We keep getting asked by panel builders for a three-pole fuse disconnector for 14x51 cylindrical fuse links (14.3 mm across the caps, 51 mm long), rated 500 V, 50 Hz and 63 A continuous. It goes in indoor distribution cabinets on the standard 35 x 7.5 mm rail (IEC 60715). The load is always switched off elsewhere first, so it never has to break current. The fitter opens all three poles together with one hand, swaps a link without tools, and can see from the front which link has blown, with no extra supply to wire up. He also has to be able to lock it shut and put a wire seal on it.

Space is tight: at most 90 mm wide, 125 mm high and 90 mm deep when closed, everything included, and under 500 g with its links. Opening should take no more than 80 N, and when locked it must stay shut if someone pulls that hard. Terminals take copper wire from 1 to 25 mm2 and get tightened to 2.5 N m. Nobody may be able to touch a live part with a finger (IP20). Our insulation rules want 5.5 mm of air between live parts of neighbouring poles, and across the gap once it's open.

We expect to sell 50,000 a year and I'd like to make it for about 10 euros without links. Sales will want one-pole and two-pole versions later, and I don't want to pay for new moulds when they do. How it's made and who makes it is up to you.

---

**What the numbers ask for**

- 90 mm for three poles leaves 30 mm a pole.
- 63 A runs continuously, so every joint in the current path costs heat.
- Three links sit in six clips, and one hand must free them all with 80 N.
- 2.5 N m on an M5 screw clamps with about T/(0.2d) = 2.5/(0.2 x 0.005) = 2,500 N. The terminal must contain that force itself.

**Three links, one pull**

1. *The carriers tilt.* I plan on up to 17 N at each jaw, and on a friction of 0.6 once the contacts are worn and dry. A carrier drawn straight out must overcome 12 jaw faces at once: 12 x 17 x 0.6 = 122 N, far over the limit. A carrier hinged low down gives the hand a lever. The handle is about 49 mm from the hub, the upper jaws 35 mm and the lower ones 17 mm. That makes 3 x 2 x 17 x 0.6 x (35 + 17)/49, or about 65 N.

2. *The swing is 55 degrees.* The link already leans forward 12 degrees when shut, so on the stop it lies 23 degrees above level. It slides down its tube to the floor and comes out endwise, clear of the housing. About 11 mm of it stands above the tube's rim for the fingers. A sprung finger on the carrier clicks behind one rib when shut and another when open.

3. *The poles are identical and complete.* A single housing for three poles would need fresh moulds for every pole count. One pair of housing moulds at 150,000 shots a year serves all versions and the cost aim. Snap connectors join the housings. Two 3 x 12 mm pins, half in each handle, make one bar of the three.

4. *The pitch is 27 mm.* From the middle outwards come 10.55 mm to the outside of the clip's spring, 0.45 mm of play and a 2.5 mm wall. Springs of neighbouring poles are then 27 - 21.1 = 5.9 mm apart.

**63 A without a hidden joint**

5. *Jaws, strap and terminal tail are one copper stamping.* The strap is 15 x 1.2 = 18 mm2, or 3.5 A/mm2. It narrows to 9 mm only inside the terminal, where the wire lies against it. Silver plating keeps the contact faces good.

6. *A steel spring backs each pair of jaws.* Warm copper loses its spring force. A 0.5 mm stainless strip round the outside is to supply about 12 N a side, to be tested, and the copper may add 5 N. As drawn, the strip reaches only 0.16 mm into the jaw; at 12 N/mm at most, that gives about 2 N. Its free legs must be set in by 1 mm or more before release, which isn't in the model yet. The force grows with the cube of the thickness: a 0.6 mm strip would supply about 20 N, and worn, dry jaws would then take about 96 N to open.

7. *The jaws stand just beyond the fuse tube.* The tube has to guide the link, so the jaws take what is left of the caps. Along the link their middles are 45 mm apart, while the caps' middles are 39 mm apart.

**Terminals that hold their own force**

8. *A steel cage clamps the wire.* A thread tapped in the 1.2 mm copper tail would have 1.5 turns. The cage's 2 mm strip overlaps itself and gives 4 mm, five turns. The screw's tip bears on the tail and draws the cage forward, so the clamping force stays between screw, tail and cage. The cage opens 7.2 mm.

9. *The screw is captive and out of reach.* Its 8.5 mm head lies 4 mm deep behind a 6.6 mm eye. A finger tip of 4 mm radius enters about 2.9 mm. A fork behind the head takes the screwdriver's push.

**Seeing and securing**

10. *A neon lamp and resistor lie in parallel with each link.* A sound link shorts them. A blown one puts the supply across them: (500 - 90)/470,000 = 0.9 mA and about 0.4 W in a 1 W resistor. The lamp shines through a red window.

11. *A yellow slider on each carrier locks it.* It moves 3 mm and puts a bolt between a ledge of the housing and a shoulder of the carrier. At 80 N on the handle, one bolt carries 80 x 49/28 = 140 N, mostly as compression. Since the handles are tied, one lock holds all three. A 2 mm hole through nose and carrier takes the wire seal.

12. *The rail foot is a moulded hook and a sprung latch.* At 500 g the unit weighs 4.9 N, and three feet share a pull of 80 N on the handle, so hooks moulded into the housings should do without a metal foot; to be tested. The hook reaches 2.8 mm behind the upper lip and the latch about 2 mm behind the lower. The spring is 4 mm shorter than free, at about 0.85 N/mm: 3.4 N. Pulled past 2.9 mm, the latch parks open, so one hand can free three latches in turn.

**How each piece is made**

- *Base and cover:* injection moulded in flame-retardant polyamide, pulled across the pole. This asks for draft (0.55 degrees), cored lumps and side pins for the screw eyes. The seam steps round the eyes so that they lie whole in the base.
- *Carrier:* injection moulded in glass-filled polyamide. Fuse bore and lamp chamber open the same way, for one side core.
- *Carrier insert, lock slider, connector:* moulded polyamide. Window: polycarbonate. Latch: acetal.
- *Clips:* stamped and bent with an inner radius of 1 mm, then silver plated.
- *Backing springs and lamp contacts:* stamped and bent from strip, with bend radii of nearly five and two thicknesses.
- *Cages:* stamped and folded, threaded, case-hardened, zinc plated.
- *Latch spring:* coiled from 0.4 mm stainless wire.
- *Bought:* M5 x 13 screws, lamps, resistors, tubular brass rivets, grooved pins. The housing is never opened in service, so rivets replace screws and nuts.

**Order of assembly**

1. Solder lamp, resistor and both bronze contacts together on a jig.
2. Slide window and lock slider into the carrier. Lower the lamp unit in, press the lower contact's barbs home and snap the insert on.
3. Slide a backing spring on to each clip from the free end of its jaws, the upper from below and the lower from above. Pushed on from behind, its legs would have to spread 1.45 mm a side further than on the jaws and could stay bent. Then slip the cage over the tail and run the screw in.
4. Lay the base on its side and seat both contact sets. Put the carrier in open and swing it shut.
5. Lay in the latch and push its spring in from the back.
6. Close the cover and set six rivets.
7. Join three poles with six connectors and two tie pins.
8. Test resistance, insulation and lamps.

**Check against the brief**

- *Size:* met; 81 wide, 113 high over the latch loops, 78 deep over the handle, against 90, 125 and 90.
- *Mass under 500 g:* met; 433 g with links.
- *Rail and link:* met; a 35.2 mm recess for the rail, a 14.8 mm bore for the link.
- *Wire to 25 mm2:* met for solid and ordinary stranded wire; the throat is 7.2 mm square. Fine-stranded wire of 25 mm2 can measure 7.8 mm and may not pass while loose. Twisted until two thirds of its section is copper, it fills 25 x 3/2 = 37.5 mm2 and measures 6.9 mm; whether it then passes must be tried. *Wire of 1 mm2:* the cage closes right down to the tail, so it reaches a 1.1 mm wire; its hold is to be tested. *2.5 N m:* to be tested.
- *63 A and 500 V:* temperature rise and insulation to be tested.
- *5.5 mm between poles:* met; 5.9 mm in a straight line, or 5.5 mm if both clips use up their 0.2 mm of play, and two 2.5 mm walls stand in it, so the way through air is longer. *Across the open gap:* about 6 mm on the stop by estimate, to be measured.
- *IP20:* about 1 mm to spare at the screw eyes; to be tested with the standard finger everywhere.
- *Opening under 80 N:* about 77 N by estimate with worn, dry contacts, which leaves little to spare, so to be tested. The jaws take about 65 N of it. Each sprung finger is 9 mm wide, 1.1 mm thick and 11.6 mm long, which gives about 18 N/mm in dry polyamide, and its rib bends it by about 0.65 mm. Pushing it past takes about 7 N, so the three add 3 x 7 x 27/49 = 12 N at the handle. Jaws that press this lightly run warmer, so the temperature rise at 63 A must be tested with these springs.
- *Locked against 80 N:* to be tested.
- *Tool-free change and seal:* met, by the 11 mm of link above the rim and the 2 mm hole; the lock counts only once it has held 80 N. *Blown-link signal:* met only while the supply is on and a load is connected, since the lamp's current returns through the load. The load is switched off before a change: is it enough if the fitter reads the lamps first?
- *One- and two-pole versions without new moulds:* met.
- *10 euros:* not costed; parts, plating and assembly must be priced at 50,000 a year before release. Shared pole moulds, one-piece clips, rivets and bought parts serve it.

Weak spots still open:

- The jaws grip only the caps' outer halves, about 6 mm of each; the temperature rise must show whether that is enough.
- The foot does not clamp the rail, so neighbours or end stops must keep the unit from sliding along it. Will the cabinets have them?

**Early hands, dry jaws and thick wire**

Part way open, the lower cap still lies between its clip's wide arms, with 8.6 - 7.15 = about 1.5 mm of air a side, so links are changed only with the carrier on its stop. A hand may reach in sooner. Both clips should have let go of the link by then, and 1.5 mm of air holds over 2 kV against a peak of 500 x 1.41 = 707 V, so only a surge could cross. The standard finger must be tried at every angle of the carrier: it may not reach the link while the lower jaws still touch it.

The backing springs' missing set, the pricing, the trials with the finger and the twisted wire, the pull on worn, dry jaws and the temperature rise at 63 A hold up the release of the model that follows.

design.py (build123d, millimetres) builds the pieces and their assembly, and ends with product, the parts list, where each made piece names the folder of its shop programs. Its other words: bodies: what moves as one, the first standing still; joins: how the copies of a body hold; joints: a tree, each at 0 in the pose drawn; holds_by: the pair that keeps a setting, or hand, or load; flexible: thin and springy; stops: copies that meet at the end of a range; couples: gears, screws, belts and cables; followers: pushed along until they touch; springs: their two ends; order: each copy with the way it comes from, and how far; show: about six seconds of the product at work; stands: false if it is held, hung or bolted down; mounted: what a wall, door or bench holds; set: formed after fitting; prop: only held or worked on; bends: pressed aside as the other moves; limbs: a latch, tab or flap that bends as part of its piece; yearly: how many are made in a year; spec: the ratings, loads, sizes and flows of such a product; tools: tool points with their payload. Part 1 of 2:

FILE: design.py
"""Three-pole 14x51 fuse disconnector for a 35 mm rail: 500 V, 63 A."""
from functools import cache
from math import cos, radians, sin, tan

from build123d import *


# Side profiles are (depth from the back, height); plans are (depth, x). A third number is a corner radius.
SIDE = Plane((0, 0, 0), x_dir=(0, -1, 0), z_dir=(-1, 0, 0))
PLAN = Plane((0, 0, 0), x_dir=(0, -1, 0), z_dir=(0, 0, 1))
LEFT, RIGHT = -1, 1
DRAFT, PLAY, WALL, RIB = 0.55, 0.2, 2, 1.5

# Housing
POLES, PITCH, HEIGHT = 3, 27, 106
HALF, INNER = PITCH / 2, 11
SEAM, CAP_SEAM, SEAM_STEP = 3, 9.5, (20.5, 85)
FRONT, SHOULDER, CAP_FRONT, NOSE = 49.5, 30.5, 38.5, 72.7
CHIN, LINTEL, LEDGE, SHELF = 35, 71.4, 77, 79.6
CAP_LOW, CAP_HIGH, CAP_R = 90, 104.5, 1.4
STRIKER_HALF, STRIKER_END, STRIKER_TOP = 3, 46, 84.2
KERB_START, KERB_W, KERB_TOP = 35.5, 2.5, 81
GUIDE_START, GUIDE_END, GUIDE_H, GUIDE_FLOOR = 36.5, 50, 1.5, 4.5
SIDE_RECESSES, RECESS_FLOOR = [(6.6, 93.3, 29.3, 99), (16.6, 4.6, 41.7, 10.9)], 8.6
VENTS, VENT_FIRST, VENT_PITCH, VENT_W, VENT_DEPTH, VENT_LOW, VENT_END = 3, 53.6, 3.5, 1.8, 1.1, 73, 6
TOP_GROOVES, FOOT_GROOVES, TOP_GROOVE, FOOT_GROOVE, GROOVE_PITCH, GROOVE_W, GROOVE_END = 2, 3, 23.3, 33.2, 4.5, 2.3, 7.5
ARCH_R, CLICK_R, CLICK_ANGLE, CLICK_PAST = 41.4, 27, -13, 4.5
RIVETS = [(6, 87.5), (28, 88), (10, 52.5), (10.5, 7.5), (45, 16.5), (67.5, 75)]
RIVET_D, RIVET_WALL, RIVET_HEAD, RIVET_GRIP, BOSS_R = 2, 0.3, 3.2, 20, 3
SPIGOT_D, SPIGOT_END, LAP_T, LAP_END = 4.1, 8, 1.2, 10.5  # they lengthen the creepage through the seam
SOCKETS = [(6, 80), (10.5, 15), (54, 40)]
SOCKET_D, SOCKET_DEPTH, SOCKET_HOLE, SOCKET_WALL = 7.5, 1.8, (5.2, 4.2), 4
SEAL, SEAL_D = (67.5, 63), 2

# Foot for the IEC 60715 top-hat rail 35 x 7.5
RAIL_FLOOR, RAIL_SLOT, RAIL_LOW, RAIL_W, HOOK_REACH = 5.5, 1.2, 39.9, 35.2, 2.8
RAIL_HIGH, LIP_BACK = RAIL_LOW + RAIL_W, RAIL_FLOOR - RAIL_SLOT
LATCH_BACK, LATCH_REACH, LATCH_TRAVEL, LOOP = 1.5, 2.2, 3.5, 7
PAWL_X, PAWL_T, PAWL_ROOT, PAWL_CREST, PAWL_SLOT = 8, 1.8, 35.5, 22.5, 1.1
RIDGE_X, RIDGE_W, PARK = 10, 0.8, 2.9  # pulled further than PARK, the latch stays open
COIL_SEAT, COIL_D, COIL_WIRE, COIL_L, COIL_FREE = 15.5, 3, 0.4, 14, 18
COIL_DEPTH = (LATCH_BACK + LIP_BACK) / 2

# Carrier: its origin is the hub, and its z runs along the fuse, which leans forward when shut
HUB, HUB_D, LEAN, SWING = (43.5, 32.5), 9, 12, 55
FUSE_D, FUSE_L, FUSE_CAP = 14.3, 51, 12  # IEC 60269-2, size 14x51
FUSE_AXIS, FUSE_FLOOR = -12.5, -15
FUSE_FRONT = FUSE_AXIS + FUSE_D / 2
BORE_R, TUBE_R, TUBE_LOW, TUBE_H, LUG_BACK = 7.4, 9.1, -5.5, 25, -23
BOX_HALF, FACE_HALF, HANDLE_HALF, SPINE_HALF, FLOOR_HALF = 10.25, 10.75, 13.3, 5.4, 4.5
FACE, HANDLE_BACK, HANDLE_FRONT, HANDLE_LOW, HANDLE_TOP = 65.5, 70.4, 78, 62.4, 79.7
BOX_BACK, BOX_TOP, SPINE_FRONT, SCOOP, SQUARE, DIMPLE = -5.4, 42, -0.5, 21.7, 4.6, (75.4, 71.7)
CHAMBER_BACK, CHAMBER_FRONT, CHAMBER_FLOOR, CHAMBER_X = -3, 13.6, 21.8, (-8.6, 6.8)
LID_BACK, LID_FRONT, LID_HALF, LID_T, LID_LEG, LID_CATCH = -3.8, 17, 9, 1.5, 3.5, 34
LID_SEAT, FUSE_OUT = BOX_TOP - LID_T, BOX_TOP - FUSE_FLOOR
FINGER_ROOT, FINGER_HALF = 13.5, 4.5
TIE, TIE_D, TIE_L = (73.5, 65.7), 3, 12
WINDOW_LEFT, WINDOW_Z, WINDOW_H, WINDOW_FLANGE = -8.5, 53.7, 5.8, 7.2
LOCK_LEFT, LOCK_LOW, LOCK_BED = 5, 42.3, 64
LOCK_TRAVEL, LOCK_HOOK, LOCK_CLICK, LOCK_NOTCH, LOCK_HEEL, STUD = 3, 8.4, 43.2, 0.7, 51.5, (57, 59.5, 60.3, 64)
SLOT_BACK, SLOT_LOW, SLOT_HIGH = 60.5, WINDOW_Z - WINDOW_FLANGE / 2, WINDOW_Z + WINDOW_FLANGE / 2

# Terminals for 1 to 25 mm2: the face that the screw looks through, and the height of its axis
TERMINALS = [(CAP_FRONT, 97), (FRONT, 8)]
SCREW_D, SCREW_PITCH, SCREW_L, HEAD_D, HEAD_H = 5, 0.8, 13, 8.5, 3  # ISO M5
EYE_R, EYE_MOUTH_R, EYE_CONE, HEAD_SUNK = 3.3, 4.6, 1.2, 4  # the IEC 60529 finger enters 3
CROSS, CROSS_W, CROSS_DEPTH, CROSS_ANGLE, SLOT_W, SLOT_DEPTH = 5.2, 1.1, 2.8, 26.5, 1.2, 1.2  # ISO 4757 recess Z2, with a slot
TAIL_FRONT = HEAD_SUNK + HEAD_H + SCREW_L
CLIP_T, CLIP_R, TAIL_W, STRAP_W, FLARE = 1.2, 1, 9, 15, 30  # 18 mm2 from the jaws to the cage
CAGE_T, CAGE_R, CAGE_W, CAGE_H, CAGE_OPEN, APRON = 2, 1, 10.6, 9, 7.2, 6
THROAT, FORK_T = 7.2, 1.4  # the throat passes 25 mm2 and stops the finger
POCKET, POCKET_L, HEAD_ROOM = CAGE_H / 2 + 0.3, TAIL_FRONT + CLIP_T + CAGE_OPEN + APRON + PLAY, HEAD_SUNK + HEAD_H

# Strip parts, by their middle lines
UPPER_JAW, LOWER_JAW, UPPER_BACK, LOWER_BACK, LOWER_TIP = (64, 71.5), (20, 27.5), 24, 15.7, 32
UPPER_TAIL, LOWER_TAIL = (face - TAIL_FRONT - CLIP_T / 2 for face, _ in TERMINALS)
UPPER_END, LOWER_END = TERMINALS[0][1] + CAGE_H / 2, TERMINALS[1][1] - CAGE_H / 2
UPPER_NECK, LOWER_NECK = TERMINALS[0][1] - POCKET, TERMINALS[1][1] + POCKET
UPPER_CRANK, LOWER_RUN, ARM_X = (74.5, 80.5), 16.2, 9.2
JAW_X = (FUSE_D + CLIP_T) / 2
UPPER_LINE = [(UPPER_BACK, ARM_X), (36.5, JAW_X), (40.2, JAW_X), (43, JAW_X + 2.8 * tan(radians(FLARE)))]
# Square to the link, from the hub: the lower cap drops in between the wide arms, and its side wipes forward into the jaws
LOWER_LINE = [(-26, ARM_X), (FUSE_AXIS - 4.4, ARM_X), (FUSE_AXIS - 0.8, JAW_X), (-5, JAW_X)]
UPPER_STRAP = [(UPPER_BACK, UPPER_JAW[1]), (UPPER_BACK, UPPER_CRANK[0]), (UPPER_TAIL, UPPER_CRANK[1]), (UPPER_TAIL, UPPER_END)]
LOWER_STRAP = [(LOWER_BACK, LOWER_JAW[0]), (LOWER_BACK, LOWER_RUN), (LOWER_TAIL, LOWER_RUN), (LOWER_TAIL, LOWER_END)]
SPRING_T, SPRING_R, SPRING_W, SPRING_X = 0.5, 2.4, 6.5, 10.3
# Backing springs and lamp contacts reach a few tenths into what they press on
SPRING_LINE = [(-SPRING_T / 2, SPRING_X), (10.6, SPRING_X), (14.6, JAW_X + (CLIP_T + SPRING_T) / 2 - 0.4), (16.8, 9)]
SPRING_AT = [(UPPER_BACK - CLIP_T / 2, UPPER_JAW[0] + SPRING_W / 2), (LOWER_BACK - CLIP_T / 2, LOWER_JAW[1] - SPRING_W / 2)]
CAGE_BACK, CAGE_X = -CLIP_T - CAGE_OPEN - CAGE_T / 2, (CAGE_W + CAGE_T) / 2
CAGE_LAPS = (CAGE_T / 2, 1.5 * CAGE_T + 0.05)
APRON_ROOT = CAGE_H / 2 - CAGE_T - CAGE_R
APRON_LINE = [(CAGE_BACK, 0), (CAGE_BACK, (CAGE_H - CAGE_T) / 2), (CAGE_BACK + CAGE_T / 2 - APRON, (CAGE_H - CAGE_T) / 2)]
CAGE_LINE = [(CAGE_LAPS[0], CAGE_W / 2 - CAGE_R), (CAGE_LAPS[0], -CAGE_X), (CAGE_BACK, -CAGE_X), (CAGE_BACK, CAGE_X), (CAGE_LAPS[1], CAGE_X), (CAGE_LAPS[1], -CAGE_W / 2)]
LEAF_T, LEAF_R, LEAF_W, LEAF_GRIP = 0.2, 0.4, 3.4, (5.3, 3, 6)
UPPER_TAB, LOWER_TAB, LEAF_TOP = 36.5, CHAMBER_FLOOR + LEAF_T / 2, LID_SEAT - 0.15
UPPER_LEAF = [(0.5, UPPER_TAB), (-2.8, UPPER_TAB), (-2.8, LEAF_TOP), (-4.15, LEAF_TOP), (FUSE_FRONT - 0.2, 28), (-4.3, 19)]
LOWER_LEAF = [(3, LOWER_TAB), (-2.45, LOWER_TAB), (-2.45, TUBE_LOW - 1.2), (FUSE_FRONT - 0.1, FUSE_FLOOR + 3.2), (-4.3, FUSE_FLOOR + 1.4)]
LAMP, RESISTOR, SPLICE, LEAD_D = (8.2, 22), (3.5, 23.6), 33.9, 0.5


def shape(*points):
    """A polygon with its corners rounded."""
    with BuildSketch() as s:
        Polygon(*[p[:2] for p in points], align=None)
        for p in points:
            if len(p) == 3:
                fillet(s.vertices().sort_by_distance((*p[:2], 0))[0], p[2])
    return s.sketch


def rect(a0, b0, a1, b1, *radius):
    return shape((a0, b0, *radius), (a1, b0, *radius), (a1, b1, *radius), (a0, b1, *radius))


def patch(centre, w, h):
    return rect(centre[0] - w / 2, centre[1] - h / 2, centre[0] + w / 2, centre[1] + h / 2)


def disc(centre, d):
    with BuildSketch() as s, Locations(centre):
        Circle(d / 2)
    return s.sketch


def mirrored(half):
    """A plan's points on both sides of x = 0."""
    return [(p[0], -p[1], *p[2:]) for p in half[::-1]] + list(half)


def strip(line, t, r):
    """The edge of a strip that is bent along its middle line, with the inner radius r."""
    points = [Vector(p) for p in line]
    ways = [(b - a).normalized() for a, b in zip(points, points[1:])]
    sides = {LEFT: [], RIGHT: []}
    for p, a, b in zip(points, ways[:1] + ways, ways + ways[-1:]):
        mitre, turn = Vector(0, 0, 1).cross(a + b) / (1 + a.dot(b)), a.cross(b).Z
        for side, row in sides.items():
            q = p + mitre * side * t / 2
            row.append((q.X, q.Y, r if turn * side > 0 else r + t) if abs(turn) > 1e-6 else (q.X, q.Y))
    return shape(*sides[LEFT], *sides[RIGHT][::-1])


def prism(sketch, plane, start, end, true_at=None):
    """An extrusion; with true_at it has its size there and is drafted, narrowing toward its end."""
    way = plane.z_dir * (end - start)
    solid = Solid.extrude(plane.offset(start) * sketch.face(), way)
    if true_at is None:
        return solid
    walls = [f for f in solid.faces() if abs(f.normal_at().dot(plane.z_dir)) < 0.5]
    return solid.draft(walls, Plane(plane.offset(true_at).origin, z_dir=way), DRAFT)


def across(profile, x0, x1, true_at=None):
    """A side profile extruded from x0 to x1."""
    return prism(profile, SIDE, -x0, -x1, None if true_at is None else -true_at)


def both_ways(profile, half):
    """A side profile drafted to both sides of a parting at x = 0."""
    return across(profile, 0, half, 0) + across(profile, 0, -half, 0)


def turned(depth, z, *radius):
    """A point of the housing's side profile, as the shut carrier sees it."""
    p = (Vector(depth, z) - Vector(HUB)).rotate(Axis.Z, LEAN)
    return (p.X, p.Y, *radius)


def upright(profile):
    return profile.translate(-Vector(HUB)).rotate(Axis.Z, LEAN)


def on_stop(depth, gap=0.0):
    """A point under the open carrier's spine."""
    a = radians(LEAN + SWING)
    return depth, HUB[1] + ((depth - HUB[0]) * cos(a) - SPINE_FRONT - gap) / sin(a)


def behind_hub(r, angle, *radius):
    """A point of the side profile, so many degrees above the hub's level."""
    return (HUB[0] - r * cos(radians(angle)), HUB[1] + r * sin(radians(angle)), *radius)


def rivet_hole(at, side):
    return across(disc(at, RIVET_D + 0.15), -side * HALF, side * INNER, side * RIVET_GRIP / 2)


@cache
def base_share():
    """All that lies on the base's side of the seam, which steps round both screw holes and laps round both cages."""
    far, (d, z), cap, front, collar, boss = 150, SEAM_STEP, CAP_FRONT - HEAD_ROOM, FRONT - WALL - 1, FRONT - HEAD_SUNK - PLAY, FRONT - 1.2
    roof, floor, under = TERMINALS[0][1] + POCKET + LAP_T, TERMINALS[1][1] - POCKET - LAP_T, LOWER_NECK - 0.4
    with BuildPart() as p:
        add(across(rect(-far, -far, 2 * far, 2 * far), -far, SEAM))
        add(across(shape((cap, z), (far, z), (far, far), (d, far), (d, UPPER_END - 1), (cap, UPPER_END - 1)), SEAM, CAP_SEAM, SEAM))
        add(across(shape((collar, -far), (far, -far), (far, CHIN - 2), (front, CHIN - 2), (front, 20), (boss, 20), (boss, under), (collar, under)), SEAM, INNER, SEAM))
        # Tongues behind and before each wire mouth
        add([across(lap, SEAM, LAP_END, SEAM) for lap in (
            shape((-far, 91), (4.2, 91), (4.2, UPPER_END), (9.5, UPPER_END), (9.5, roof), (-far, roof)), rect(UPPER_TAIL + PLAY, UPPER_END, SHOULDER - 1, roof),
            shape((13.7, floor), (20.5, floor), (20.5, LOWER_END), (15.2, LOWER_END), (15.2, 8), (13.7, 8)), rect(LOWER_TAIL + PLAY, floor, front, LOWER_END))])
        add(across(rect(-2 * far, COIL_SEAT - 0.5, LATCH_BACK, COIL_SEAT + COIL_L + 0.5), SEAM, -2, SEAM), mode=Mode.SUBTRACT)  # way in for the latch spring
    return p.part


@cache
def housing_rooms(side):
    """What is hollow in a housing half, from the seam."""
    def room(profile, half=INNER):
        return across(profile, -side * HALF, side * half, SEAM)

    def rib(profile, top=-HALF - 1):
        return across(profile, side * HALF, side * top, SEAM)

    (_, upper), (_, lower) = TERMINALS
    floor, ceiling, roof = upper - POCKET - RIB, lower + POCKET + RIB, behind_hub(ARCH_R, 72)[1]
    behind, screen = CLIP_T / 2 + SPRING_T + PLAY, LOWER_BACK - CLIP_T / 2 - PLAY
    # A ramp pushes a proud link down; the arch round the hub then holds it there while the jaws grip
    arch = [(69, LINTEL), (48.6, 75.6, 6), behind_hub(ARCH_R, 86), behind_hub(ARCH_R / cos(radians(7)), 79, ARCH_R - 2), behind_hub(ARCH_R, 72)]
    with BuildPart() as p:
        # Main room, with the sill that stops the carrier
        add(room(shape((7.3, 18.7), (screen, 18.7), (screen, ceiling), (FRONT - WALL, ceiling), on_stop(FRONT - WALL, 0.3), on_stop(54.5, 0.3), (58.5, 37.5),
                       on_stop(58.5), on_stop(60.4), (62.2, 37.6), (62.7, 34), (76, 34), (76, LINTEL), *arch,
                       (29, roof), (29, floor), (2.3, floor), (2.3, LEDGE), (7.3, LEDGE, 1))))
        add(room(disc(HUB, HUB_D + 0.6)))
        add(room(rect(7.3, RIVETS[3][1] + BOSS_R, screen - LAP_T, 17.4)))  # the lower socket opens into a cell of its own
        # Rivet bosses, each tied to its walls, and pads behind the connector sockets
        for (d, z), (to_d, to_z) in zip(RIVETS[:3] + RIVETS[4:], [(-6, 6), (6, 6), (-6, 0), (6, -6)]):
            add(rib(rect(d - BOSS_R + min(to_d, 0), z - BOSS_R + min(to_z, 0), d + BOSS_R + max(to_d, 0), z + BOSS_R + max(to_z, 0), 2.5)), mode=Mode.SUBTRACT)
        add([rib(patch(at, 9.6, 9.6), HALF - SOCKET_WALL) for at in SOCKETS], mode=Mode.SUBTRACT)
        # Seats of both clips and their springs
        back, low, front = UPPER_BACK - behind, UPPER_JAW[0] - PLAY, UPPER_BACK + 1.5
        add(rib(shape((back - RIB, low - RIB, 1), (front, low - RIB), (front, low), (back, low), (back, roof), (29, roof), (30, roof + RIB), (back - RIB, roof + RIB, 1))), mode=Mode.SUBTRACT)
        back, low = LOWER_BACK - behind, LOWER_JAW[1] - SPRING_W - PLAY
        shut, wide = (behind_hub(CLICK_R, CLICK_ANGLE + a) for a in (CLICK_PAST, SWING - CLICK_PAST))
        add([rib(shape((back - RIB, 18), (screen, 18), (screen, low), (back, low), (back, shut[1] + RIB), (back - RIB, shut[1] + RIB))),
             rib(rect(21, ceiling - 1, 23, LOWER_JAW[0] - PLAY))], mode=Mode.SUBTRACT)
        add([room(slot, STRAP_W / 2 + PLAY) for slot in (patch((22, LOWER_RUN), 6, CLIP_T + 2 * PLAY), patch((UPPER_BACK, roof + 1), CLIP_T + 2 * PLAY, 4))])
        # Ribs that the carrier's finger clicks over, shut and wide open
        add([rib(strip([root, tip], RIB, 0) + disc(tip, RIB)) for root, tip in (((back - 1, shut[1]), shut), (RIVETS[2], wide))], mode=Mode.SUBTRACT)
        # Cage pockets, slots for the clips' straps and funnelled wire mouths
        for (face, z), edge, way in zip(TERMINALS, (HEIGHT, 0), (1, -1)):
            tail, w = face - TAIL_FRONT - CLIP_T, THROAT / 2
            add(room(rect(face - POCKET_L, z - POCKET, face - WALL, z + POCKET), CAGE_W / 2 + CAGE_T + PLAY))
            add(room(rect(face - HEAD_ROOM, z - POCKET, face - WALL, z + POCKET), CAP_SEAM if way > 0 else INNER))
            add(room(patch((tail + CLIP_T / 2, z - way * (POCKET + 1)), CLIP_T + 0.3, 2.6), STRAP_W / 2 + PLAY))
            a, b, inside, throat, out = tail + 0.1 - THROAT, tail + 0.1, z + way * 4, z + way * (POCKET + 2.6), edge + way
            funnel = shape((a, inside), (b, inside), (b, throat), (b + 2.4, out), (a - 4.5, out), (a, throat))
            cheeks = shape((-w, inside), (w, inside), (w, throat), (6.2, out), (-6.2, out), (-w, throat))
            add(room(funnel) & prism(cheeks, Plane.XZ, 0, FRONT))
        # Core-outs that keep the walls even
        add(room(rect(7.3, 2, 12.5, 4.5)))
        add(room(shape((2.4, UPPER_NECK), (5.1, UPPER_NECK), (5.1, 100.2), (29, 100.2), (29, upper + POCKET), (CAP_FRONT - POCKET_L, upper + POCKET))))
        add(room(shape((28, 73.6), (34.8, 74.6), (34.8, 78), (31, 79), (28, 84)), 9))
        add(room(shape((53, 76), (63.5, 74), (63.5, 77.4), (53, 77.4)), 8.5))
        # Latch channel
        back, front = LATCH_BACK - PLAY, LIP_BACK + PLAY
        add(room(shape((back, 5.5), (-1, 5.5), (-1, -1), (front, -1), (front, 41), (-1, 41), (-1, 35), (back, 35))))
        add(rib(rect(0, PAWL_CREST - PARK, 6, PAWL_CREST - PARK + RIDGE_W), RIDGE_X), mode=Mode.SUBTRACT)
        add([rivet_hole(at, side) for at in RIVETS])
        if side == LEFT:
            # Slot for a fuse's striker; it ends behind the link, whose rim meets no edge
            add(room(rect(28, roof - 2, STRIKER_END, STRIKER_TOP), STRIKER_HALF))
            for face, z in TERMINALS:  # each head lies between a collar and a fork that takes the screwdriver's push
                fork = (face - HEAD_ROOM - PLAY - FORK_T / 2, z)
                add(rib(patch(fork, FORK_T, 2 * POCKET + 1), -SEAM), mode=Mode.SUBTRACT)
                add(room(patch(fork, FORK_T + 1, SCREW_D + 0.6), SCREW_D / 2 + 0.3))
                add(rib(rect(face - HEAD_SUNK + 0.1, z - POCKET - 0.5, face, z + POCKET + 0.5), -EYE_MOUTH_R), mode=Mode.SUBTRACT)
            add(rib(rect(0, COIL_SEAT - RIB, 6, COIL_SEAT), -COIL_D / 2), mode=Mode.SUBTRACT)  # seat of the latch spring
        else:
            add(rib(rect(*STUD), LOCK_HOOK + 0.1), mode=Mode.SUBTRACT)  # ledge for the lock
            add([room(disc(at, SPIGOT_D + PLAY), SPIGOT_END + PLAY) for at in RIVETS])  # seats of the base's spigots
    return p.part


@cache
def housing_recesses(side):
    """What is sunk into a housing half from its outer side."""
    def sunk(profile, floor):
        return across(profile, side * (HALF + 1), side * floor, SEAM)

    with BuildPart() as p:
        add([sunk(rect(*corners, 0.6), RECESS_FLOOR) for corners in SIDE_RECESSES])
        add(sunk(shape((GUIDE_START, LEDGE), (GUIDE_END, LEDGE), (GUIDE_END + GUIDE_H, LEDGE + GUIDE_H), (GUIDE_START, LEDGE + GUIDE_H)), GUIDE_FLOOR))  # accessory guide
        for k in range(VENTS):
            d = VENT_FIRST + k * VENT_PITCH
            add([sunk(rect(d, z, d + VENT_W, SHELF + 1), x) for z, x in ((VENT_LOW, HALF - VENT_DEPTH), (LEDGE - VENT_DEPTH, INNER - VENT_DEPTH), (SHELF - VENT_DEPTH, VENT_END))])
        add([across(disc(at, 3.8), side * (HALF + 1), side * RIVET_GRIP / 2, side * HALF) for at in RIVETS])
        for at in SOCKETS:
            add(across(disc(at, SOCKET_D), side * (HALF + 1), side * (HALF - SOCKET_DEPTH)))
            add(across(patch(at, *SOCKET_HOLE), side * HALF, side * (HALF - SOCKET_WALL)))
        add([across(disc(at, d), side * (HALF + 1), side * INNER) for at, d in ((HUB, HUB_D + 0.1), (SEAL, SEAL_D))])
        if side == LEFT:
            for k in range(TOP_GROOVES):
                add([sunk(patch((TOP_GROOVE + k * GROOVE_PITCH, HEIGHT), GROOVE_W, h), x) for h, x in ((2, -GROOVE_END), (4.2, HALF - VENT_DEPTH))])
            add([sunk(patch((FOOT_GROOVE + k * GROOVE_PITCH, 0), GROOVE_W, 2.8), RIB - SEAM) for k in range(FOOT_GROOVES)])
    return p.part


def screw_hole(face, z, out=1):
    """Smaller than the screw's head, which it keeps captive."""
    with BuildPart() as p:
        with BuildSketch(SIDE):
            add(shape((face - HEAD_SUNK, z), (face + out, z), (face + out, z + EYE_MOUTH_R), (face, z + EYE_MOUTH_R), (face - EYE_CONE, z + EYE_R), (face - HEAD_SUNK, z + EYE_R)))
        revolve(axis=Axis((0, 0, z), (0, 1, 0)))
    return p.part


def housing_half(side):
    def body(profile, half):
        return across(profile, -side * INNER, side * half, SEAM)

    hook = RAIL_HIGH - HOOK_REACH
    outline = shape((7, 0, 6), (FRONT, 0, 1), (FRONT, CHIN - 0.2, 1.5), (65.2, CHIN + 1, 1), (64.6, 60, 2.5), (70, 61.7, 1), (70, 69), (NOSE, 71.8), (NOSE, 75.2),
                    (71.2, 78, 3), (66.4, 80), (63.8, LEDGE), (SHOULDER, LEDGE, 5), (SHOULDER, HEIGHT, 0.8), (3.6, HEIGHT, 1), (0, 88), (0, hook, 0.8),
                    (LIP_BACK - 1, hook), (LIP_BACK, hook + 1), (LIP_BACK, RAIL_HIGH), (RAIL_FLOOR, RAIL_HIGH), (RAIL_FLOOR, RAIL_LOW), (3, RAIL_LOW),
                    (0, 36.5, 2), (0, 3.5, 4))
    kerb = shape((KERB_START, SHELF - 0.6), (STRIKER_END - 0.3, SHELF - 0.6), (STRIKER_END - 0.3, KERB_TOP, 0.5), (KERB_START + 1, KERB_TOP, 0.5))
    cap = body(rect(SHOULDER - 3, CAP_LOW, CAP_FRONT, CAP_HIGH), INNER)
    with BuildPart() as p:
        add(body(outline, HALF))
        chamfer(p.faces().sort_by(Axis.X)[0 if side == LEFT else -1].edges(), 0.25)
        add(body(disc(RIVETS[1], 7.6), HALF))
        add(body(shape((28, 76), (64, 76), (66.5, SHELF), (SHOULDER + WALL, SHELF, 3), (SHOULDER + WALL, 92), (28, 92)), INNER))
        add(cap.fillet(CAP_R, cap.edges()))
        add(across(kerb, side * STRIKER_HALF, side * (STRIKER_HALF + KERB_W)))
        add([housing_rooms(side), housing_recesses(side)], mode=Mode.SUBTRACT)
    return p.part


def make_base():
    with BuildPart() as p:
        add(housing_half(LEFT))
        add(base_share(), mode=Mode.INTERSECT)
        add([screw_hole(*at) for at in TERMINALS], mode=Mode.SUBTRACT)
        add([across(disc(at, SPIGOT_D), SEAM, SPIGOT_END, SEAM) for at in RIVETS])  # spigots locate the cover and sleeve the rivets
        add([rivet_hole(at, LEFT) for at in RIVETS], mode=Mode.SUBTRACT)
    return p.part


def make_cover():
    with BuildPart() as p:
        add(housing_half(RIGHT))
        add(base_share(), mode=Mode.SUBTRACT)
    return p.part


def lid_plan(gap):
    return shape(*mirrored([(LID_BACK + gap, LID_HALF - 2 - gap), (LID_BACK + 2 + gap, LID_HALF - gap), (LID_FRONT - gap, LID_HALF - gap)]))


def carrier_rooms(top=80):
    """What opens upward in the carrier: fuse bore, lamp chamber, lid seat, finger scoop and the ways of both leaves."""
    def well(plan, floor, true_at):
        return prism(plan, PLAN, top, floor, true_at)

    left, right = CHAMBER_X
    with BuildPart() as p:
        add(well(shape((CHAMBER_BACK, left + 2), (CHAMBER_BACK + 2, left), (CHAMBER_FRONT, left), (CHAMBER_FRONT, right), (CHAMBER_BACK, right)), 19.2, LID_SEAT))
        add(across(shape((-5, 19), (10.7, 19), (4.4, CHAMBER_FLOOR), (-5, CHAMBER_FLOOR)), -HALF, HALF), mode=Mode.SUBTRACT)
        gusset = across(shape((-5, 21), (5, 21), (-5, 35)), -HALF, HALF)  # ribs carry the spine on into the lamp box
        add([prism(patch((0, side * 4.2), 12, 1.4), PLAN, 20, 36, 20) & gusset for side in (LEFT, RIGHT)], mode=Mode.SUBTRACT)
        add(prism(patch((LAMP[0], 0), 2.4, 6.4), PLAN, 19, LAMP[1] + 5, 19), mode=Mode.SUBTRACT)  # a cradle for the lamp
        add(well(disc((LAMP[0], 0), 4.1), LAMP[1], LAMP[1]))
        add([well(lid_plan(0), LID_SEAT, LID_SEAT), well(rect(LID_FRONT - 1, -INNER, SCOOP, INNER), BOX_TOP - 0.15, BOX_TOP)])
        add([well(rect(back, -half, front, half), floor, LID_SEAT) for back, front, half, floor in (
            (CHAMBER_BACK, 1.9, 3.1, LEAF_GRIP[2]), (CHAMBER_BACK, -1.9, 2.8, LEAF_GRIP[1]), (CHAMBER_BACK, 1.9, 2.3, FUSE_FLOOR + 0.6),
            (-7, -4, 2.5, 17.5), (-7, 0, 2.5, LID_SEAT - 0.5))])
        add(well(disc((FUSE_AXIS, 0), 2 * BORE_R), TUBE_LOW - 1, 0))
        with Locations((0, -FUSE_AXIS, BOX_TOP - 0.5)):
            Cone(BORE_R, BORE_R + 3, 3)
    return p.part


def window_way():
    """The window slides in from the right; the lock's stem runs in the mouth of the same slot."""
    def way(profile, end):
        return across(upright(profile), HALF, end, WINDOW_LEFT)

    with BuildPart() as p:
        add(way(rect(SLOT_BACK, WINDOW_Z - WINDOW_H / 2, FACE + 1.5, WINDOW_Z + WINDOW_H / 2), WINDOW_LEFT))
        add(way(rect(FACE - 2.4, SLOT_LOW, FACE - 1.1, SLOT_HIGH), WINDOW_LEFT))
        add(way(rect(SLOT_BACK, SLOT_LOW, FACE + 1.5, SLOT_HIGH), LOCK_LEFT))
    return p.part


def make_carrier():
    bed = LOCK_BED - RIB
    with BuildPart() as p:
        # Fuse tube with its flanks
        with BuildSketch(PLAN), Locations((FUSE_AXIS, 0)):
            Circle(TUBE_R)
        extrude(amount=BOX_TOP, both=True)
        add(both_ways(rect(-25, TUBE_LOW, 5, TUBE_H), HALF), mode=Mode.INTERSECT)
        flanks = shape((-15, CHAMBER_FLOOR - RIB), (2, CHAMBER_FLOOR - RIB), (2, TUBE_H + 3), (-4.5, TUBE_H + 3), (-7, TUBE_H, 4), (-15, TUBE_H))
        add(both_ways(flanks, HALF) & prism(shape(*mirrored([(-11, 8.6), (-1, 10)])), PLAN, 0, BOX_TOP))
        add(both_ways(rect(LUG_BACK, TUBE_H - 2.5, -19.4, TUBE_H + 2, 0.5), 4))
        # Lamp box, face with skirt, handle
        box = shape((BOX_BACK, CHAMBER_FLOOR - RIB), (4, CHAMBER_FLOOR - RIB), (10, 17.6), (17.6, 17.6), (16, 31), (22, 37), (22, BOX_TOP), (BOX_BACK, BOX_TOP))
        add(both_ways(box, BOX_HALF) & prism(shape(*mirrored([(-7, 6), (-1, 12), (30, 12)])), PLAN, 0, BOX_TOP + 1))
        add(both_ways(upright(shape((FACE - WALL, CHIN, 0.5), (FACE, CHIN, 0.8), (FACE, 57.6, 3), (67.4, 60.6, 2), (73, 62.8), (73, 68.8), (64.8, 70.5),
                                    (bed, 58), (bed, 41.5), (FACE - WALL, 40))), FACE_HALF))
        add(both_ways(upright(shape((HANDLE_BACK, HANDLE_LOW, 2.5), (HANDLE_FRONT, HANDLE_LOW, 4), (HANDLE_FRONT, HANDLE_TOP, 1.5), (74.6, HANDLE_TOP, 1),
                                    (75.4, 76, 2), (NOSE, 73), (NOSE, 71.2), (HANDLE_BACK, 68.8))), HANDLE_HALF))
        # Spine, floor under the fuse, and the finger that holds the carrier shut or open
        f = FUSE_FLOOR
        add(both_ways(shape((-4.6, 21), (-4.6, TUBE_LOW - 0.6), (1.2, TUBE_LOW - 0.6), (1.2, 0), (SPINE_FRONT, 0), (SPINE_FRONT, 21)), SPINE_HALF))
        add(both_ways(shape((-2.2, 0), (-2.2, f, 0.5), (-13.5, f), (-13.5, f - WALL, 1), (1.2, f - WALL, 2), (1.2, 0)), FLOOR_HALF))
        finger = [(19, 20.5), (25.6, 18.5, 1), (25.6, FINGER_ROOT), (25.6, -7.5), (27.6, CLICK_ANGLE, 2.2), (26, -17.3), (25.1, -17.3), (24.5, -7.5), (24.5, FINGER_ROOT, 0.5), (19, FINGER_ROOT)]
        add(both_ways(upright(shape(*[behind_hub(*q) for q in finger])), FINGER_HALF))
        add(both_ways(disc((0, 0), HUB_D), INNER - 0.5))
        add(across(disc((0, 0), HUB_D - PLAY), -HANDLE_HALF, HANDLE_HALF))
        add([carrier_rooms(), window_way()], mode=Mode.SUBTRACT)
        for side in (LEFT, RIGHT):
            # Square socket, window for the lid's barb, core-outs of the handle, way for a sealing wire, seat of a tie pin
            for profile, floor in ((patch((0, 0), SQUARE, SQUARE), SPINE_HALF + 0.6), (rect(LID_LEG - 2.4, LID_CATCH - 3.5, LID_LEG + 2.4, LID_CATCH), 6),
                                   (upright(shape((65.7, 65.2), (69.7, 65.2), (69.7, 67.6, 0.6), (66.3, 67.9, 0.6))), 1), (disc(turned(*DIMPLE), 1.5), 11.6),
                                   (disc(turned(*TIE), TIE_D - 0.5), 1), (disc(turned(*SEAL), SEAL_D), 0)):
                add(across(profile, side * HALF, side * floor, side * BOX_HALF), mode=Mode.SUBTRACT)
            add(across(disc(turned(*TIE), TIE_D), side * HALF, side * (HALF - TIE_L / 2 - 0.3), side * BOX_HALF), mode=Mode.SUBTRACT)
        # The lock's bed, room for its hook with a shoulder behind the heel, and its two click notches
        add(across(upright(rect(LOCK_BED, LOCK_LOW, SEAL[0] + PLAY, SEAL[1])), HALF, LOCK_LEFT, LOCK_LEFT), mode=Mode.SUBTRACT)
        clicks = [turned(bed + d, LOCK_CLICK + lift + z) for lift in (0, LOCK_TRAVEL) for d, z in ((0, -LOCK_NOTCH), (LOCK_NOTCH, 0), (0, LOCK_NOTCH))]
        relief = shape((-7, 28.5), turned(LOCK_HEEL, 61), turned(LOCK_HEEL, 49), turned(bed, 42), *clicks, turned(bed, 68), (-7, turned(bed, 68)[1]))
        add(across(relief, HALF, LOCK_HOOK - PLAY, LOCK_HOOK), mode=Mode.SUBTRACT)
        # A slit frees the tongue that the lock's barb snaps past
        slit = [(-2, -1), (1.2, -1), (1.2, 9.5), (0, 9.5), (0, 0), (-1, 0), (-1, 9.5), (-2, 9.5)]
        add(across(shape(*[turned(SLOT_BACK + d, SLOT_LOW + z) for d, z in slit]), HALF, 6, 6), mode=Mode.SUBTRACT)
    return p.part


def make_lid():
    with BuildPart() as p:
        with BuildSketch(PLAN.offset(LID_SEAT)):
            add([lid_plan(0.15), rect(-4.7, -2.3, 0, 2.3, 0.5)])
        extrude(amount=LID_T)
        for side, wall in zip((LEFT, RIGHT), CHAMBER_X):  # snap legs
            leg = [(-1.2, LID_SEAT), (-0.15, LID_SEAT), (-0.15, LID_CATCH - PLAY), (0.45, LID_CATCH - PLAY), (0.45, LID_CATCH - 0.8), (-0.25, LID_CATCH - 3), (-1.05, LID_CATCH - 3)]
            with BuildSketch(Plane.XZ.offset(LID_LEG)):
                add(shape(*[(wall + side * x, z) for x, z in leg]))
            extrude(amount=2.1, both=True)
    return p.part


def make_window():
    with BuildPart() as p:
        for back, thick, high in ((FACE - 2.3, 1.1, WINDOW_FLANGE), (FACE - 1.2, 1.1, WINDOW_H)):
            with BuildSketch(Plane.XZ.offset(back)), Locations(((WINDOW_LEFT + LOCK_LEFT) / 2, WINDOW_Z)):
                Rectangle(LOCK_LEFT - WINDOW_LEFT - 0.1, high - PLAY)
            extrude(amount=thick)
    return p.part


def make_lock():
    left, back, leaf = LOCK_LEFT + PLAY, SLOT_BACK + 0.1, SLOT_BACK + 1.3
    low, high, nose, top = SLOT_LOW - 0.1, SLOT_HIGH - LOCK_TRAVEL + 0.1, STUD[0] - 0.3, STUD[1] - 0.5
    thumb = shape((LOCK_BED, LOCK_LOW), (FACE + 0.3, LOCK_LOW), (FACE + 0.3, 56.3, 4), (67.3, 58.4), (67.3, 59), (LOCK_BED, 59), (LOCK_BED, high),
                  (back, high), (back, low), (LOCK_BED, low))
    # A bolt that rises between the cover's ledge and the carrier's shoulder; a guide and a tapered click leaf behind the bed
    heel, guide = LOCK_HEEL + 0.15, LOCK_BED - RIB - PLAY
    hook = shape((back, LOCK_CLICK - 0.9), (guide, LOCK_CLICK - 0.9), (LOCK_BED - RIB + LOCK_NOTCH, LOCK_CLICK, 0.3), (leaf, LOCK_CLICK + 1.4), (guide, low),
                 (guide, top), (guide - RIB, top), (guide - RIB, top - LOCK_TRAVEL), (nose, top - LOCK_TRAVEL), (nose, top, 0.4), (nose - 1.5, top), (heel, top - 1.2),
                 (heel, low + 2, 2), (back, low + 2))
    with BuildPart() as p:
        add([across(thumb, LOCK_HOOK, x, LOCK_HOOK) for x in (left, FACE_HALF - 0.1)])
        add(across(hook, LOCK_HOOK, FACE_HALF - 0.1, LOCK_HOOK))
        with BuildSketch(PLAN.offset(low + 0.2)):  # barb behind the lamp chamber's wall
            add(shape((back + 0.1, left), (back - 0.8, 6.2), (back - 0.8, 6.5), (back + 0.1, 6.5)))
        extrude(amount=1)
    return p.part


def make_latch():
    """The spring lies in an open pocket; a pawl at each edge parks the latch behind a ridge of the housing"""
    w, tip, top, foot, stop = INNER - 0.3, RAIL_LOW + LATCH_REACH, COIL_SEAT + COIL_L, COIL_SEAT - RIB - 0.15, COIL_SEAT + LATCH_TRAVEL + 0.1
    pocket, slot, edge = COIL_D / 2 + PLAY, PAWL_X - PAWL_SLOT, PAWL_X + PAWL_T
    round_pawl = [(slot, stop), (HALF, stop), (HALF, PAWL_ROOT), (edge, PAWL_ROOT, 0.5), (edge, PAWL_CREST + 0.6), (w, PAWL_CREST), (w, PAWL_CREST - 0.2),
                  (edge, PAWL_CREST - 1.8), (PAWL_X, PAWL_CREST - 1.8), (PAWL_X, PAWL_ROOT, 0.5), (slot, PAWL_ROOT, 0.5)]
    with BuildPart() as p:
        with BuildSketch(Plane.XZ.offset(LATCH_BACK)):
            add(shape((-7, -LOOP, 2), (7, -LOOP, 2), (7, 1, 1), (w, 4, 1), (w, tip), (-w, tip), (-w, stop), (-pocket, stop), (-pocket, top), (pocket, top), (pocket, foot),
                      (-w, foot, 0.5), (-w, 4, 1), (-7, 1, 1)))
            add([shape(*[(side * x, *rest) for x, *rest in round_pawl[::side]]) for side in (LEFT, RIGHT)], mode=Mode.SUBTRACT)
            with Locations((0, -LOOP / 2)):
                SlotOverall(9, 3, mode=Mode.SUBTRACT)
        extrude(amount=LIP_BACK - LATCH_BACK)
        chamfer(p.edges().group_by(Axis.Z)[-1].sort_by(Axis.Y)[-1], LATCH_REACH + 0.1)  # lead-in for the rail's lip
    return p.part


def make_latch_spring():
    with BuildPart() as p:
        with BuildSketch():
            Circle(COIL_D / 2)
            Circle(COIL_D / 2 - COIL_WIRE, mode=Mode.SUBTRACT)
        extrude(amount=COIL_L)
    return p.part


def make_connector():
    """A collar whose web bottoms in the sockets of two poles, with a pair of barbed prongs in each"""
    y, catch = SOCKET_HOLE[0] / 2 - 0.05, SOCKET_WALL + 0.05
    with BuildPart() as p:
        with BuildSketch():
            add(shape((0, y - 0.9), (catch + 1.3, y - 0.8), (catch + 1.3, y - 0.2), (catch + 0.3, y + 0.4), (catch, y + 0.4), (catch, y), (0, y)))
            mirror(about=Plane.YZ)
            mirror(about=Plane.XZ)
        extrude(amount=SOCKET_HOLE[1] / 2 - 0.1, both=True)
        Cylinder(SOCKET_D / 2 - 0.1, 1.2, rotation=(0, 90, 0))
        Box(2 * SOCKET_DEPTH - 0.1, 1.3, 6)
    return p.part


def strap(line, neck):
    """A clip's strap, which narrows to the tail where it enters the cage."""
    tail, end = line[-1]
    with BuildPart() as p:
        with BuildSketch(SIDE):
            add(strip(line, CLIP_T, CLIP_R))
        extrude(amount=STRAP_W / 2, both=True)
        with BuildSketch(Plane.XZ.offset(tail)), Locations([(side * (TAIL_W + STRAP_W) / 2, end) for side in (LEFT, RIGHT)]):
            RectangleRounded(STRAP_W, 2 * abs(end - neck), 0.6)
        extrude(amount=CLIP_T, both=True, mode=Mode.SUBTRACT)
    return p.part


def make_upper_clip():
    with BuildPart() as p:
        add(prism(strip(mirrored(UPPER_LINE), CLIP_T, CLIP_R), PLAN, *UPPER_JAW))
        add(strap(UPPER_STRAP, UPPER_NECK))
    return p.part


def make_lower_clip():
    (low, high), arm = LOWER_JAW, LOWER_BACK + 5
    with BuildPart() as p:
        add(Pos(0, -HUB[0], HUB[1]) * Rot(LEAN, 0, 0) * prism(strip(LOWER_LINE, CLIP_T, CLIP_R), PLAN, 2 * FUSE_FLOOR, 0))
        add(across(rect(arm, low, LOWER_TIP, high), -HALF, HALF), mode=Mode.INTERSECT)
        mirror(about=Plane.YZ)
        add(prism(strip(mirrored([(LOWER_BACK, ARM_X), (arm, ARM_X)]), CLIP_T, CLIP_R), PLAN, low, high))
        add(strap(LOWER_STRAP, LOWER_NECK))
    return p.part


def make_clip_spring():
    with BuildPart() as p:
        with BuildSketch(PLAN):
            add(strip(mirrored(SPRING_LINE), SPRING_T, SPRING_R))
        extrude(amount=SPRING_W / 2, both=True)
    return p.part


def make_cage():
    """Its origin is where the screw's tip bears on the clip's tail."""
    with BuildPart() as p:
        with BuildSketch(PLAN):
            add(strip(CAGE_LINE, CAGE_T, CAGE_R))
        extrude(amount=CAGE_H / 2, both=True)
        # An apron, bent back from the floor between relieved corners, shuts the wire mouth behind the rising cage
        add(across(rect(CAGE_BACK - CAGE_T, APRON_ROOT, CAGE_BACK + CAGE_T / 2 + CAGE_R, CAGE_H), -HALF, HALF), mode=Mode.SUBTRACT)
        add(across(strip(APRON_LINE, CAGE_T, CAGE_R), -THROAT / 2, THROAT / 2))
        with BuildSketch(Plane.XZ.offset(-1)):
            Circle(SCREW_D / 2)  # M5 through both laps: five turns in case-hardened steel
        extrude(amount=3 * CAGE_T, mode=Mode.SUBTRACT)
    return p.part


def make_screw():
    arm = [(CROSS_W, -CROSS_W / 2), (CROSS, -CROSS_W / 2), (CROSS, CROSS_W / 2), (CROSS_W, CROSS_W / 2)]
    cross = shape(*[(x * c - y * s, x * s + y * c) for c, s in ((1, 0), (0, 1), (-1, 0), (0, -1)) for x, y in arm])
    cone = Solid.make_cone(CROSS / 2 - CROSS_DEPTH * tan(radians(CROSS_ANGLE)), CROSS / 2, CROSS_DEPTH, Plane.XY.offset(HEAD_H - CROSS_DEPTH))
    with BuildPart() as p:
        with BuildSketch(Plane.XZ):
            add(shape((0, -SCREW_L), (1.9, -SCREW_L), (SCREW_D / 2, 0.5 - SCREW_L), (SCREW_D / 2, 0), (HEAD_D / 2, 0), (HEAD_D / 2, HEAD_H, 1.4), (0, HEAD_H)))
        revolve(axis=Axis.Z)
        add(prism(cross, Plane.XY, 0, HEAD_H) & cone, mode=Mode.SUBTRACT)
        with Locations((0, 0, HEAD_H)):
            Box(2 * HEAD_D, SLOT_W, 2 * SLOT_DEPTH, mode=Mode.SUBTRACT)
    return p.part


def make_upper_leaf():
    """A bow that hangs on the lamp chamber's wall and stands on the floor of its groove"""
    with BuildPart() as p:
        with BuildSketch(SIDE):
            add(strip(UPPER_LEAF, LEAF_T, LEAF_R))
        extrude(amount=LEAF_W / 2, both=True)
    return p.part


def make_lower_leaf():
    wide, low, high = LEAF_GRIP
    with BuildPart() as p:
        with BuildSketch(SIDE):
            add(strip(LOWER_LEAF, LEAF_T, LEAF_R))
        extrude(amount=LEAF_W / 2, both=True)
        with BuildSketch(Plane.XZ.offset(LOWER_LEAF[1][0])):  # barbs that bite 0.2 into each side of the carrier's channel
            add(shape((0, low), (wide / 2 - 0.4, low), (wide / 2, high - 0.5), (wide / 2, high), (0, high)))
            mirror(about=Plane.YZ)
        extrude(amount=LEAF_T / 2, both=True)
    return p.part


def lead(x, *points):
    """A component's wire lead, bent in the plane at x."""
    with BuildPart() as p:
        with BuildLine(SIDE.offset(-x)) as path:
            FilletPolyline(*points, radius=0.8)
        with BuildSketch(Plane(path.wire() @ 0, z_dir=path.wire() % 0)):
            Circle(LEAD_D / 2)
        sweep(path=path.wire())
    return p.part


def make_lamp():
    (d, z), tab = LAMP, UPPER_TAB - (LEAF_T + LEAD_D) / 2
    with BuildPart() as p:
        with Locations((0, -d, z + 5)):
            Cylinder(2, 10)
        fillet(p.edges().sort_by(Axis.Z)[0], 1.8)
        add([lead(1, (d, z + 9), (d, tab), (-2.5, tab)), lead(-1, (d, z + 9), (d, SPLICE), (RESISTOR[0] + 1, SPLICE))])
    return p.part


def make_resistor():
    (d, z), x, tab = RESISTOR, -1 - LEAD_D, LOWER_TAB + (LEAF_T + LEAD_D) / 2
    with BuildPart() as p:
        with Locations((x, -d, z + 4.5)):
            Cylinder(1.75, 9)
        fillet(p.edges().filter_by(GeomType.CIRCLE), 0.8)
        add(lead(x, (-1, tab), (d, tab), (d, SPLICE), (d + 4, SPLICE)))
    return p.part


def make_fuse():
    with BuildPart() as p:
        Cylinder(FUSE_D / 2 - 0.3, FUSE_L - 2)
    return p.part


def make_fuse_cap():
    with BuildPart() as p:
        with Locations((0, 0, (FUSE_CAP - FUSE_L) / 2)):
            Cylinder(FUSE_D / 2, FUSE_CAP)
        fillet(p.edges().sort_by(Axis.Z)[0], 0.8)
        add(make_fuse(), mode=Mode.SUBTRACT)
    return p.part


def make_rivet():
    """A brass tube, as set: its end is rolled over like its head."""
    bore = RIVET_D / 2 - RIVET_WALL
    with BuildPart() as p:
        with BuildSketch(Plane.XZ):
            add(rect(bore, -RIVET_GRIP, RIVET_D / 2, 0))
            add([rect(bore, z, RIVET_HEAD / 2, z + RIVET_WALL) for z in (0, -RIVET_GRIP - RIVET_WALL)])
        revolve(axis=Axis.Z)
    return p.part


def make_tie_pin():
    with BuildPart() as p:
        Cylinder(TIE_D / 2, TIE_L, align=(Align.CENTER, Align.CENTER, Align.MIN))
        chamfer(p.edges().filter_by(GeomType.CIRCLE), 0.3)
        with Locations((0, 0, TIE_L / 2)), PolarLocations(TIE_D / 2 - 0.2, 3):  # the ridges of its grooves, 3.2 over all
            Cylinder(0.3, TIE_L - 2)
    return p.part


def place(x, depth=0, z=0):
    """A place in the product, which stands on its latch loops."""
    return Pos(x, -depth, z + LOOP)

XS = [(k - (POLES - 1) / 2) * PITCH for k in range(POLES)]
HUBS = [place(x, *HUB) * Rot(LEAN, 0, 0) for x in XS]
FUSES = [hub * Pos(0, -FUSE_AXIS, FUSE_FLOOR + FUSE_L / 2) for hub in HUBS]

if __name__ == "__main__":
    base, cover, carrier, lid, window, lock = make_base(), make_cover(), make_carrier(), make_lid(), make_window(), make_lock()
    upper_clip, lower_clip, clip_spring, cage, screw = make_upper_clip(), make_lower_clip(), make_clip_spring(), make_cage(), make_screw()
    upper_leaf, lower_leaf, lamp, resistor, fuse, fuse_cap = make_upper_leaf(), make_lower_leaf(), make_lamp(), make_resistor(), make_fuse(), make_fuse_cap()
    latch, latch_spring, connector, rivet, tie_pin = make_latch(), make_latch_spring(), make_connector(), make_rivet(), make_tie_pin()
    assembly = Compound(children=[
        *[place(x) * base for x in XS],  # Base
        *[place(x) * cover for x in XS],  # Cover
        *[place(x + RIVET_GRIP / 2, *p) * Rot(0, 90, 0) * rivet for x in XS for p in RIVETS],  # Rivet
        *[place(x + HALF, *p) * connector for x in XS[:-1] for p in SOCKETS],  # Pole connector
        *[place(x) * upper_clip for x in XS],  # Upper clip
        *[place(x) * lower_clip for x in XS],  # Lower clip
        *[place(x, *at) * clip_spring for x in XS for at in SPRING_AT],  # Clip spring
        *[place(x, face - TAIL_FRONT, z) * Rot(0, turn, 0) * cage for x in XS for (face, z), turn in zip(TERMINALS, (0, 180))],  # Terminal cage
        *[place(x, face - HEAD_SUNK - HEAD_H, z) * Rot(90, 0, 0) * screw for x in XS for face, z in TERMINALS],  # Terminal screw
        *[place(x) * latch for x in XS],  # Rail latch
        *[place(x, COIL_DEPTH, COIL_SEAT) * latch_spring for x in XS],  # Latch spring
        *[hub * carrier for hub in HUBS],  # Carrier
        *[hub * lid for hub in HUBS],  # Carrier insert
        *[place(x) * window for x in XS],  # Window
        *[place(x) * lock for x in XS],  # Lock slider
        *[hub * upper_leaf for hub in HUBS],  # Upper lamp contact
        *[hub * lower_leaf for hub in HUBS],  # Lower lamp contact
        *[hub * lamp for hub in HUBS],  # Neon lamp
        *[hub * resistor for hub in HUBS],  # Resistor
        *[place(x + HALF - TIE_L / 2, *TIE) * Rot(0, 90, 0) * tie_pin for x in XS[:-1]],  # Tie pin
        *[middle * fuse for middle in FUSES],  # Fuse link
        *[middle * Rot(turn, 0, 0) * fuse_cap for middle in FUSES for turn in (0, 180)],  # Fuse link cap
    ])


def point(location):
    return list(location.position)


def fuse_link(n):
    return [f"Fuse link-{n}", f"Fuse link cap-{2 * n - 1}", f"Fuse link cap-{2 * n}"]


def rivets(n):
    return [f"Rivet-{len(RIVETS) * (n - 1) + k + 1}" for k in range(len(RIVETS))]


def pole_joints(n, x):
    joints = [
        {"name": f"lock {n}", "type": "slide", "on": "carriers", "moves": f"lock {n}", "at": point(place(x + LOCK_HOOK, LOCK_BED, WINDOW_Z)), "axis": UP,
         "range": [0, LOCK_TRAVEL], "holds_by": [f"Lock slider-{n}", f"Carrier-{n}"]},
        {"name": f"latch {n}", "type": "slide", "on": "frame", "moves": f"latch {n}", "at": point(place(x, COIL_DEPTH, COIL_SEAT)), "axis": [0, 0, -1],
         "range": [0, LATCH_TRAVEL], "holds_by": [f"Rail latch-{n}", f"Base-{n}"]},
        {"name": f"fuse {n}", "type": "slide", "on": "carriers", "moves": f"fuse {n}", "at": point(FUSES[n - 1]), "axis": ALONG_FUSE,
         "range": [0, FUSE_OUT], "after": {"tilt": SWING}, "comes_out": True, "lifts_off": True}]
    for k, (face, z) in enumerate(TERMINALS, 2 * n - 1):
        tip = point(place(x, face - TAIL_FRONT, z))
        joints += [{"name": f"screw {k}", "type": "hinge", "on": "frame", "moves": f"screw {k}", "at": tip, "axis": [0, 1, 0], "range": [0, 360 * CAGE_OPEN / SCREW_PITCH]},
                   {"name": f"cage {k}", "type": "slide", "on": "frame", "moves": f"cage {k}", "at": tip, "axis": [0, -1, 0], "range": [0, CAGE_OPEN]}]
    return joints


def pole_joins(n):
    carrier, upper, lower, lamp, resistor = (f"{name}-{n}" for name in ("Carrier", "Upper lamp contact", "Lower lamp contact", "Neon lamp", "Resistor"))
    return [[f"Carrier insert-{n}", carrier, "snap"], [f"Lock slider-{n}", carrier, "snap"], [lower, carrier, "press"], [lamp, upper, "solder"], [lamp, resistor, "solder"], [resistor, lower, "solder"],
            [f"Clip spring-{2 * n - 1}", f"Upper clip-{n}", "clamp"], [f"Clip spring-{2 * n}", f"Lower clip-{n}", "clamp"], *[[rivet, f"Base-{n}", "stake"] for rivet in rivets(n)]]


def pole_steps(n):
    def put(way, travel, *names):
        return {"put": list(names), "from": way, "travel": travel}

    contacts = [{"group": f"contact {k}", "steps": [{"put": [f"{clip}-{n}"]}, put([0, 0, -way], 12, f"Clip spring-{k}"), put([0, 0, way], 15, f"Terminal cage-{k}"),
                                                    put([0, -1, 0], 10, f"Terminal screw-{k}")]}
                for k, clip, way in ((2 * n - 1, "Upper clip", 1), (2 * n, "Lower clip", -1))]
    # The lamp unit is soldered whole on a jig. Its two leaves straddle the chamber's wall, and a forked blade presses the barbs home
    astride = [point(Rot(LEAN, 0, 0) * Pos(move)) for move in ((0, 0, 3.2), (0, -1.5, 0), (0, 0, 19), (0, -1.5, 0), (0, 0, 40))]
    lamp = [{"put": [f"Resistor-{n}"]}] + [put(ACROSS, 10, f"{name}-{n}") for name in ("Neon lamp", "Lower lamp contact", "Upper lamp contact")]
    carrier = [{"put": [f"Carrier-{n}"]}, put(ACROSS, 25, f"Window-{n}"), put(ACROSS, 12, f"Lock slider-{n}"), {"put": [f"@lamp {n}"], "path": astride},
               put(ALONG_FUSE, 25, f"Carrier insert-{n}"), put(ALONG_FUSE, 70, *fuse_link(n))]  # in use the link is loaded last, into the open carrier
    # Both contacts are seated first; the carrier goes in open, over the lower jaws, and is swung shut
    swung = {"put": [f"@carrier {n}"], "turn": {"at": point(HUBS[n - 1]), "axis": ACROSS, "angle": SWING}, "path": [[2.5, 0, 0], [0, 0.4, 3], [30, 0, 0]]}
    pole = [{"put": [f"Base-{n}"]}, put(ACROSS, 30, f"@contact {2 * n - 1}"), put(ACROSS, 30, f"@contact {2 * n}"), swung,
            put(ACROSS, 30, f"Rail latch-{n}"), put([0, 1, 0], 10, f"Latch spring-{n}"),
            put(ACROSS, 20, f"Cover-{n}"), put(ACROSS, 30, *rivets(n))]
    return contacts + [{"group": f"{name} {n}", "steps": steps} for name, steps in (("lamp", lamp), ("carrier", carrier), ("pole", pole))]


def connectors(n):
    return [f"Pole connector-{len(SOCKETS) * (n - 1) + k + 1}" for k in range(len(SOCKETS))]


UP, ACROSS, ALONG_FUSE = [0, 0, 1], [1, 0, 0], [0, -sin(radians(LEAN)), cos(radians(LEAN))]
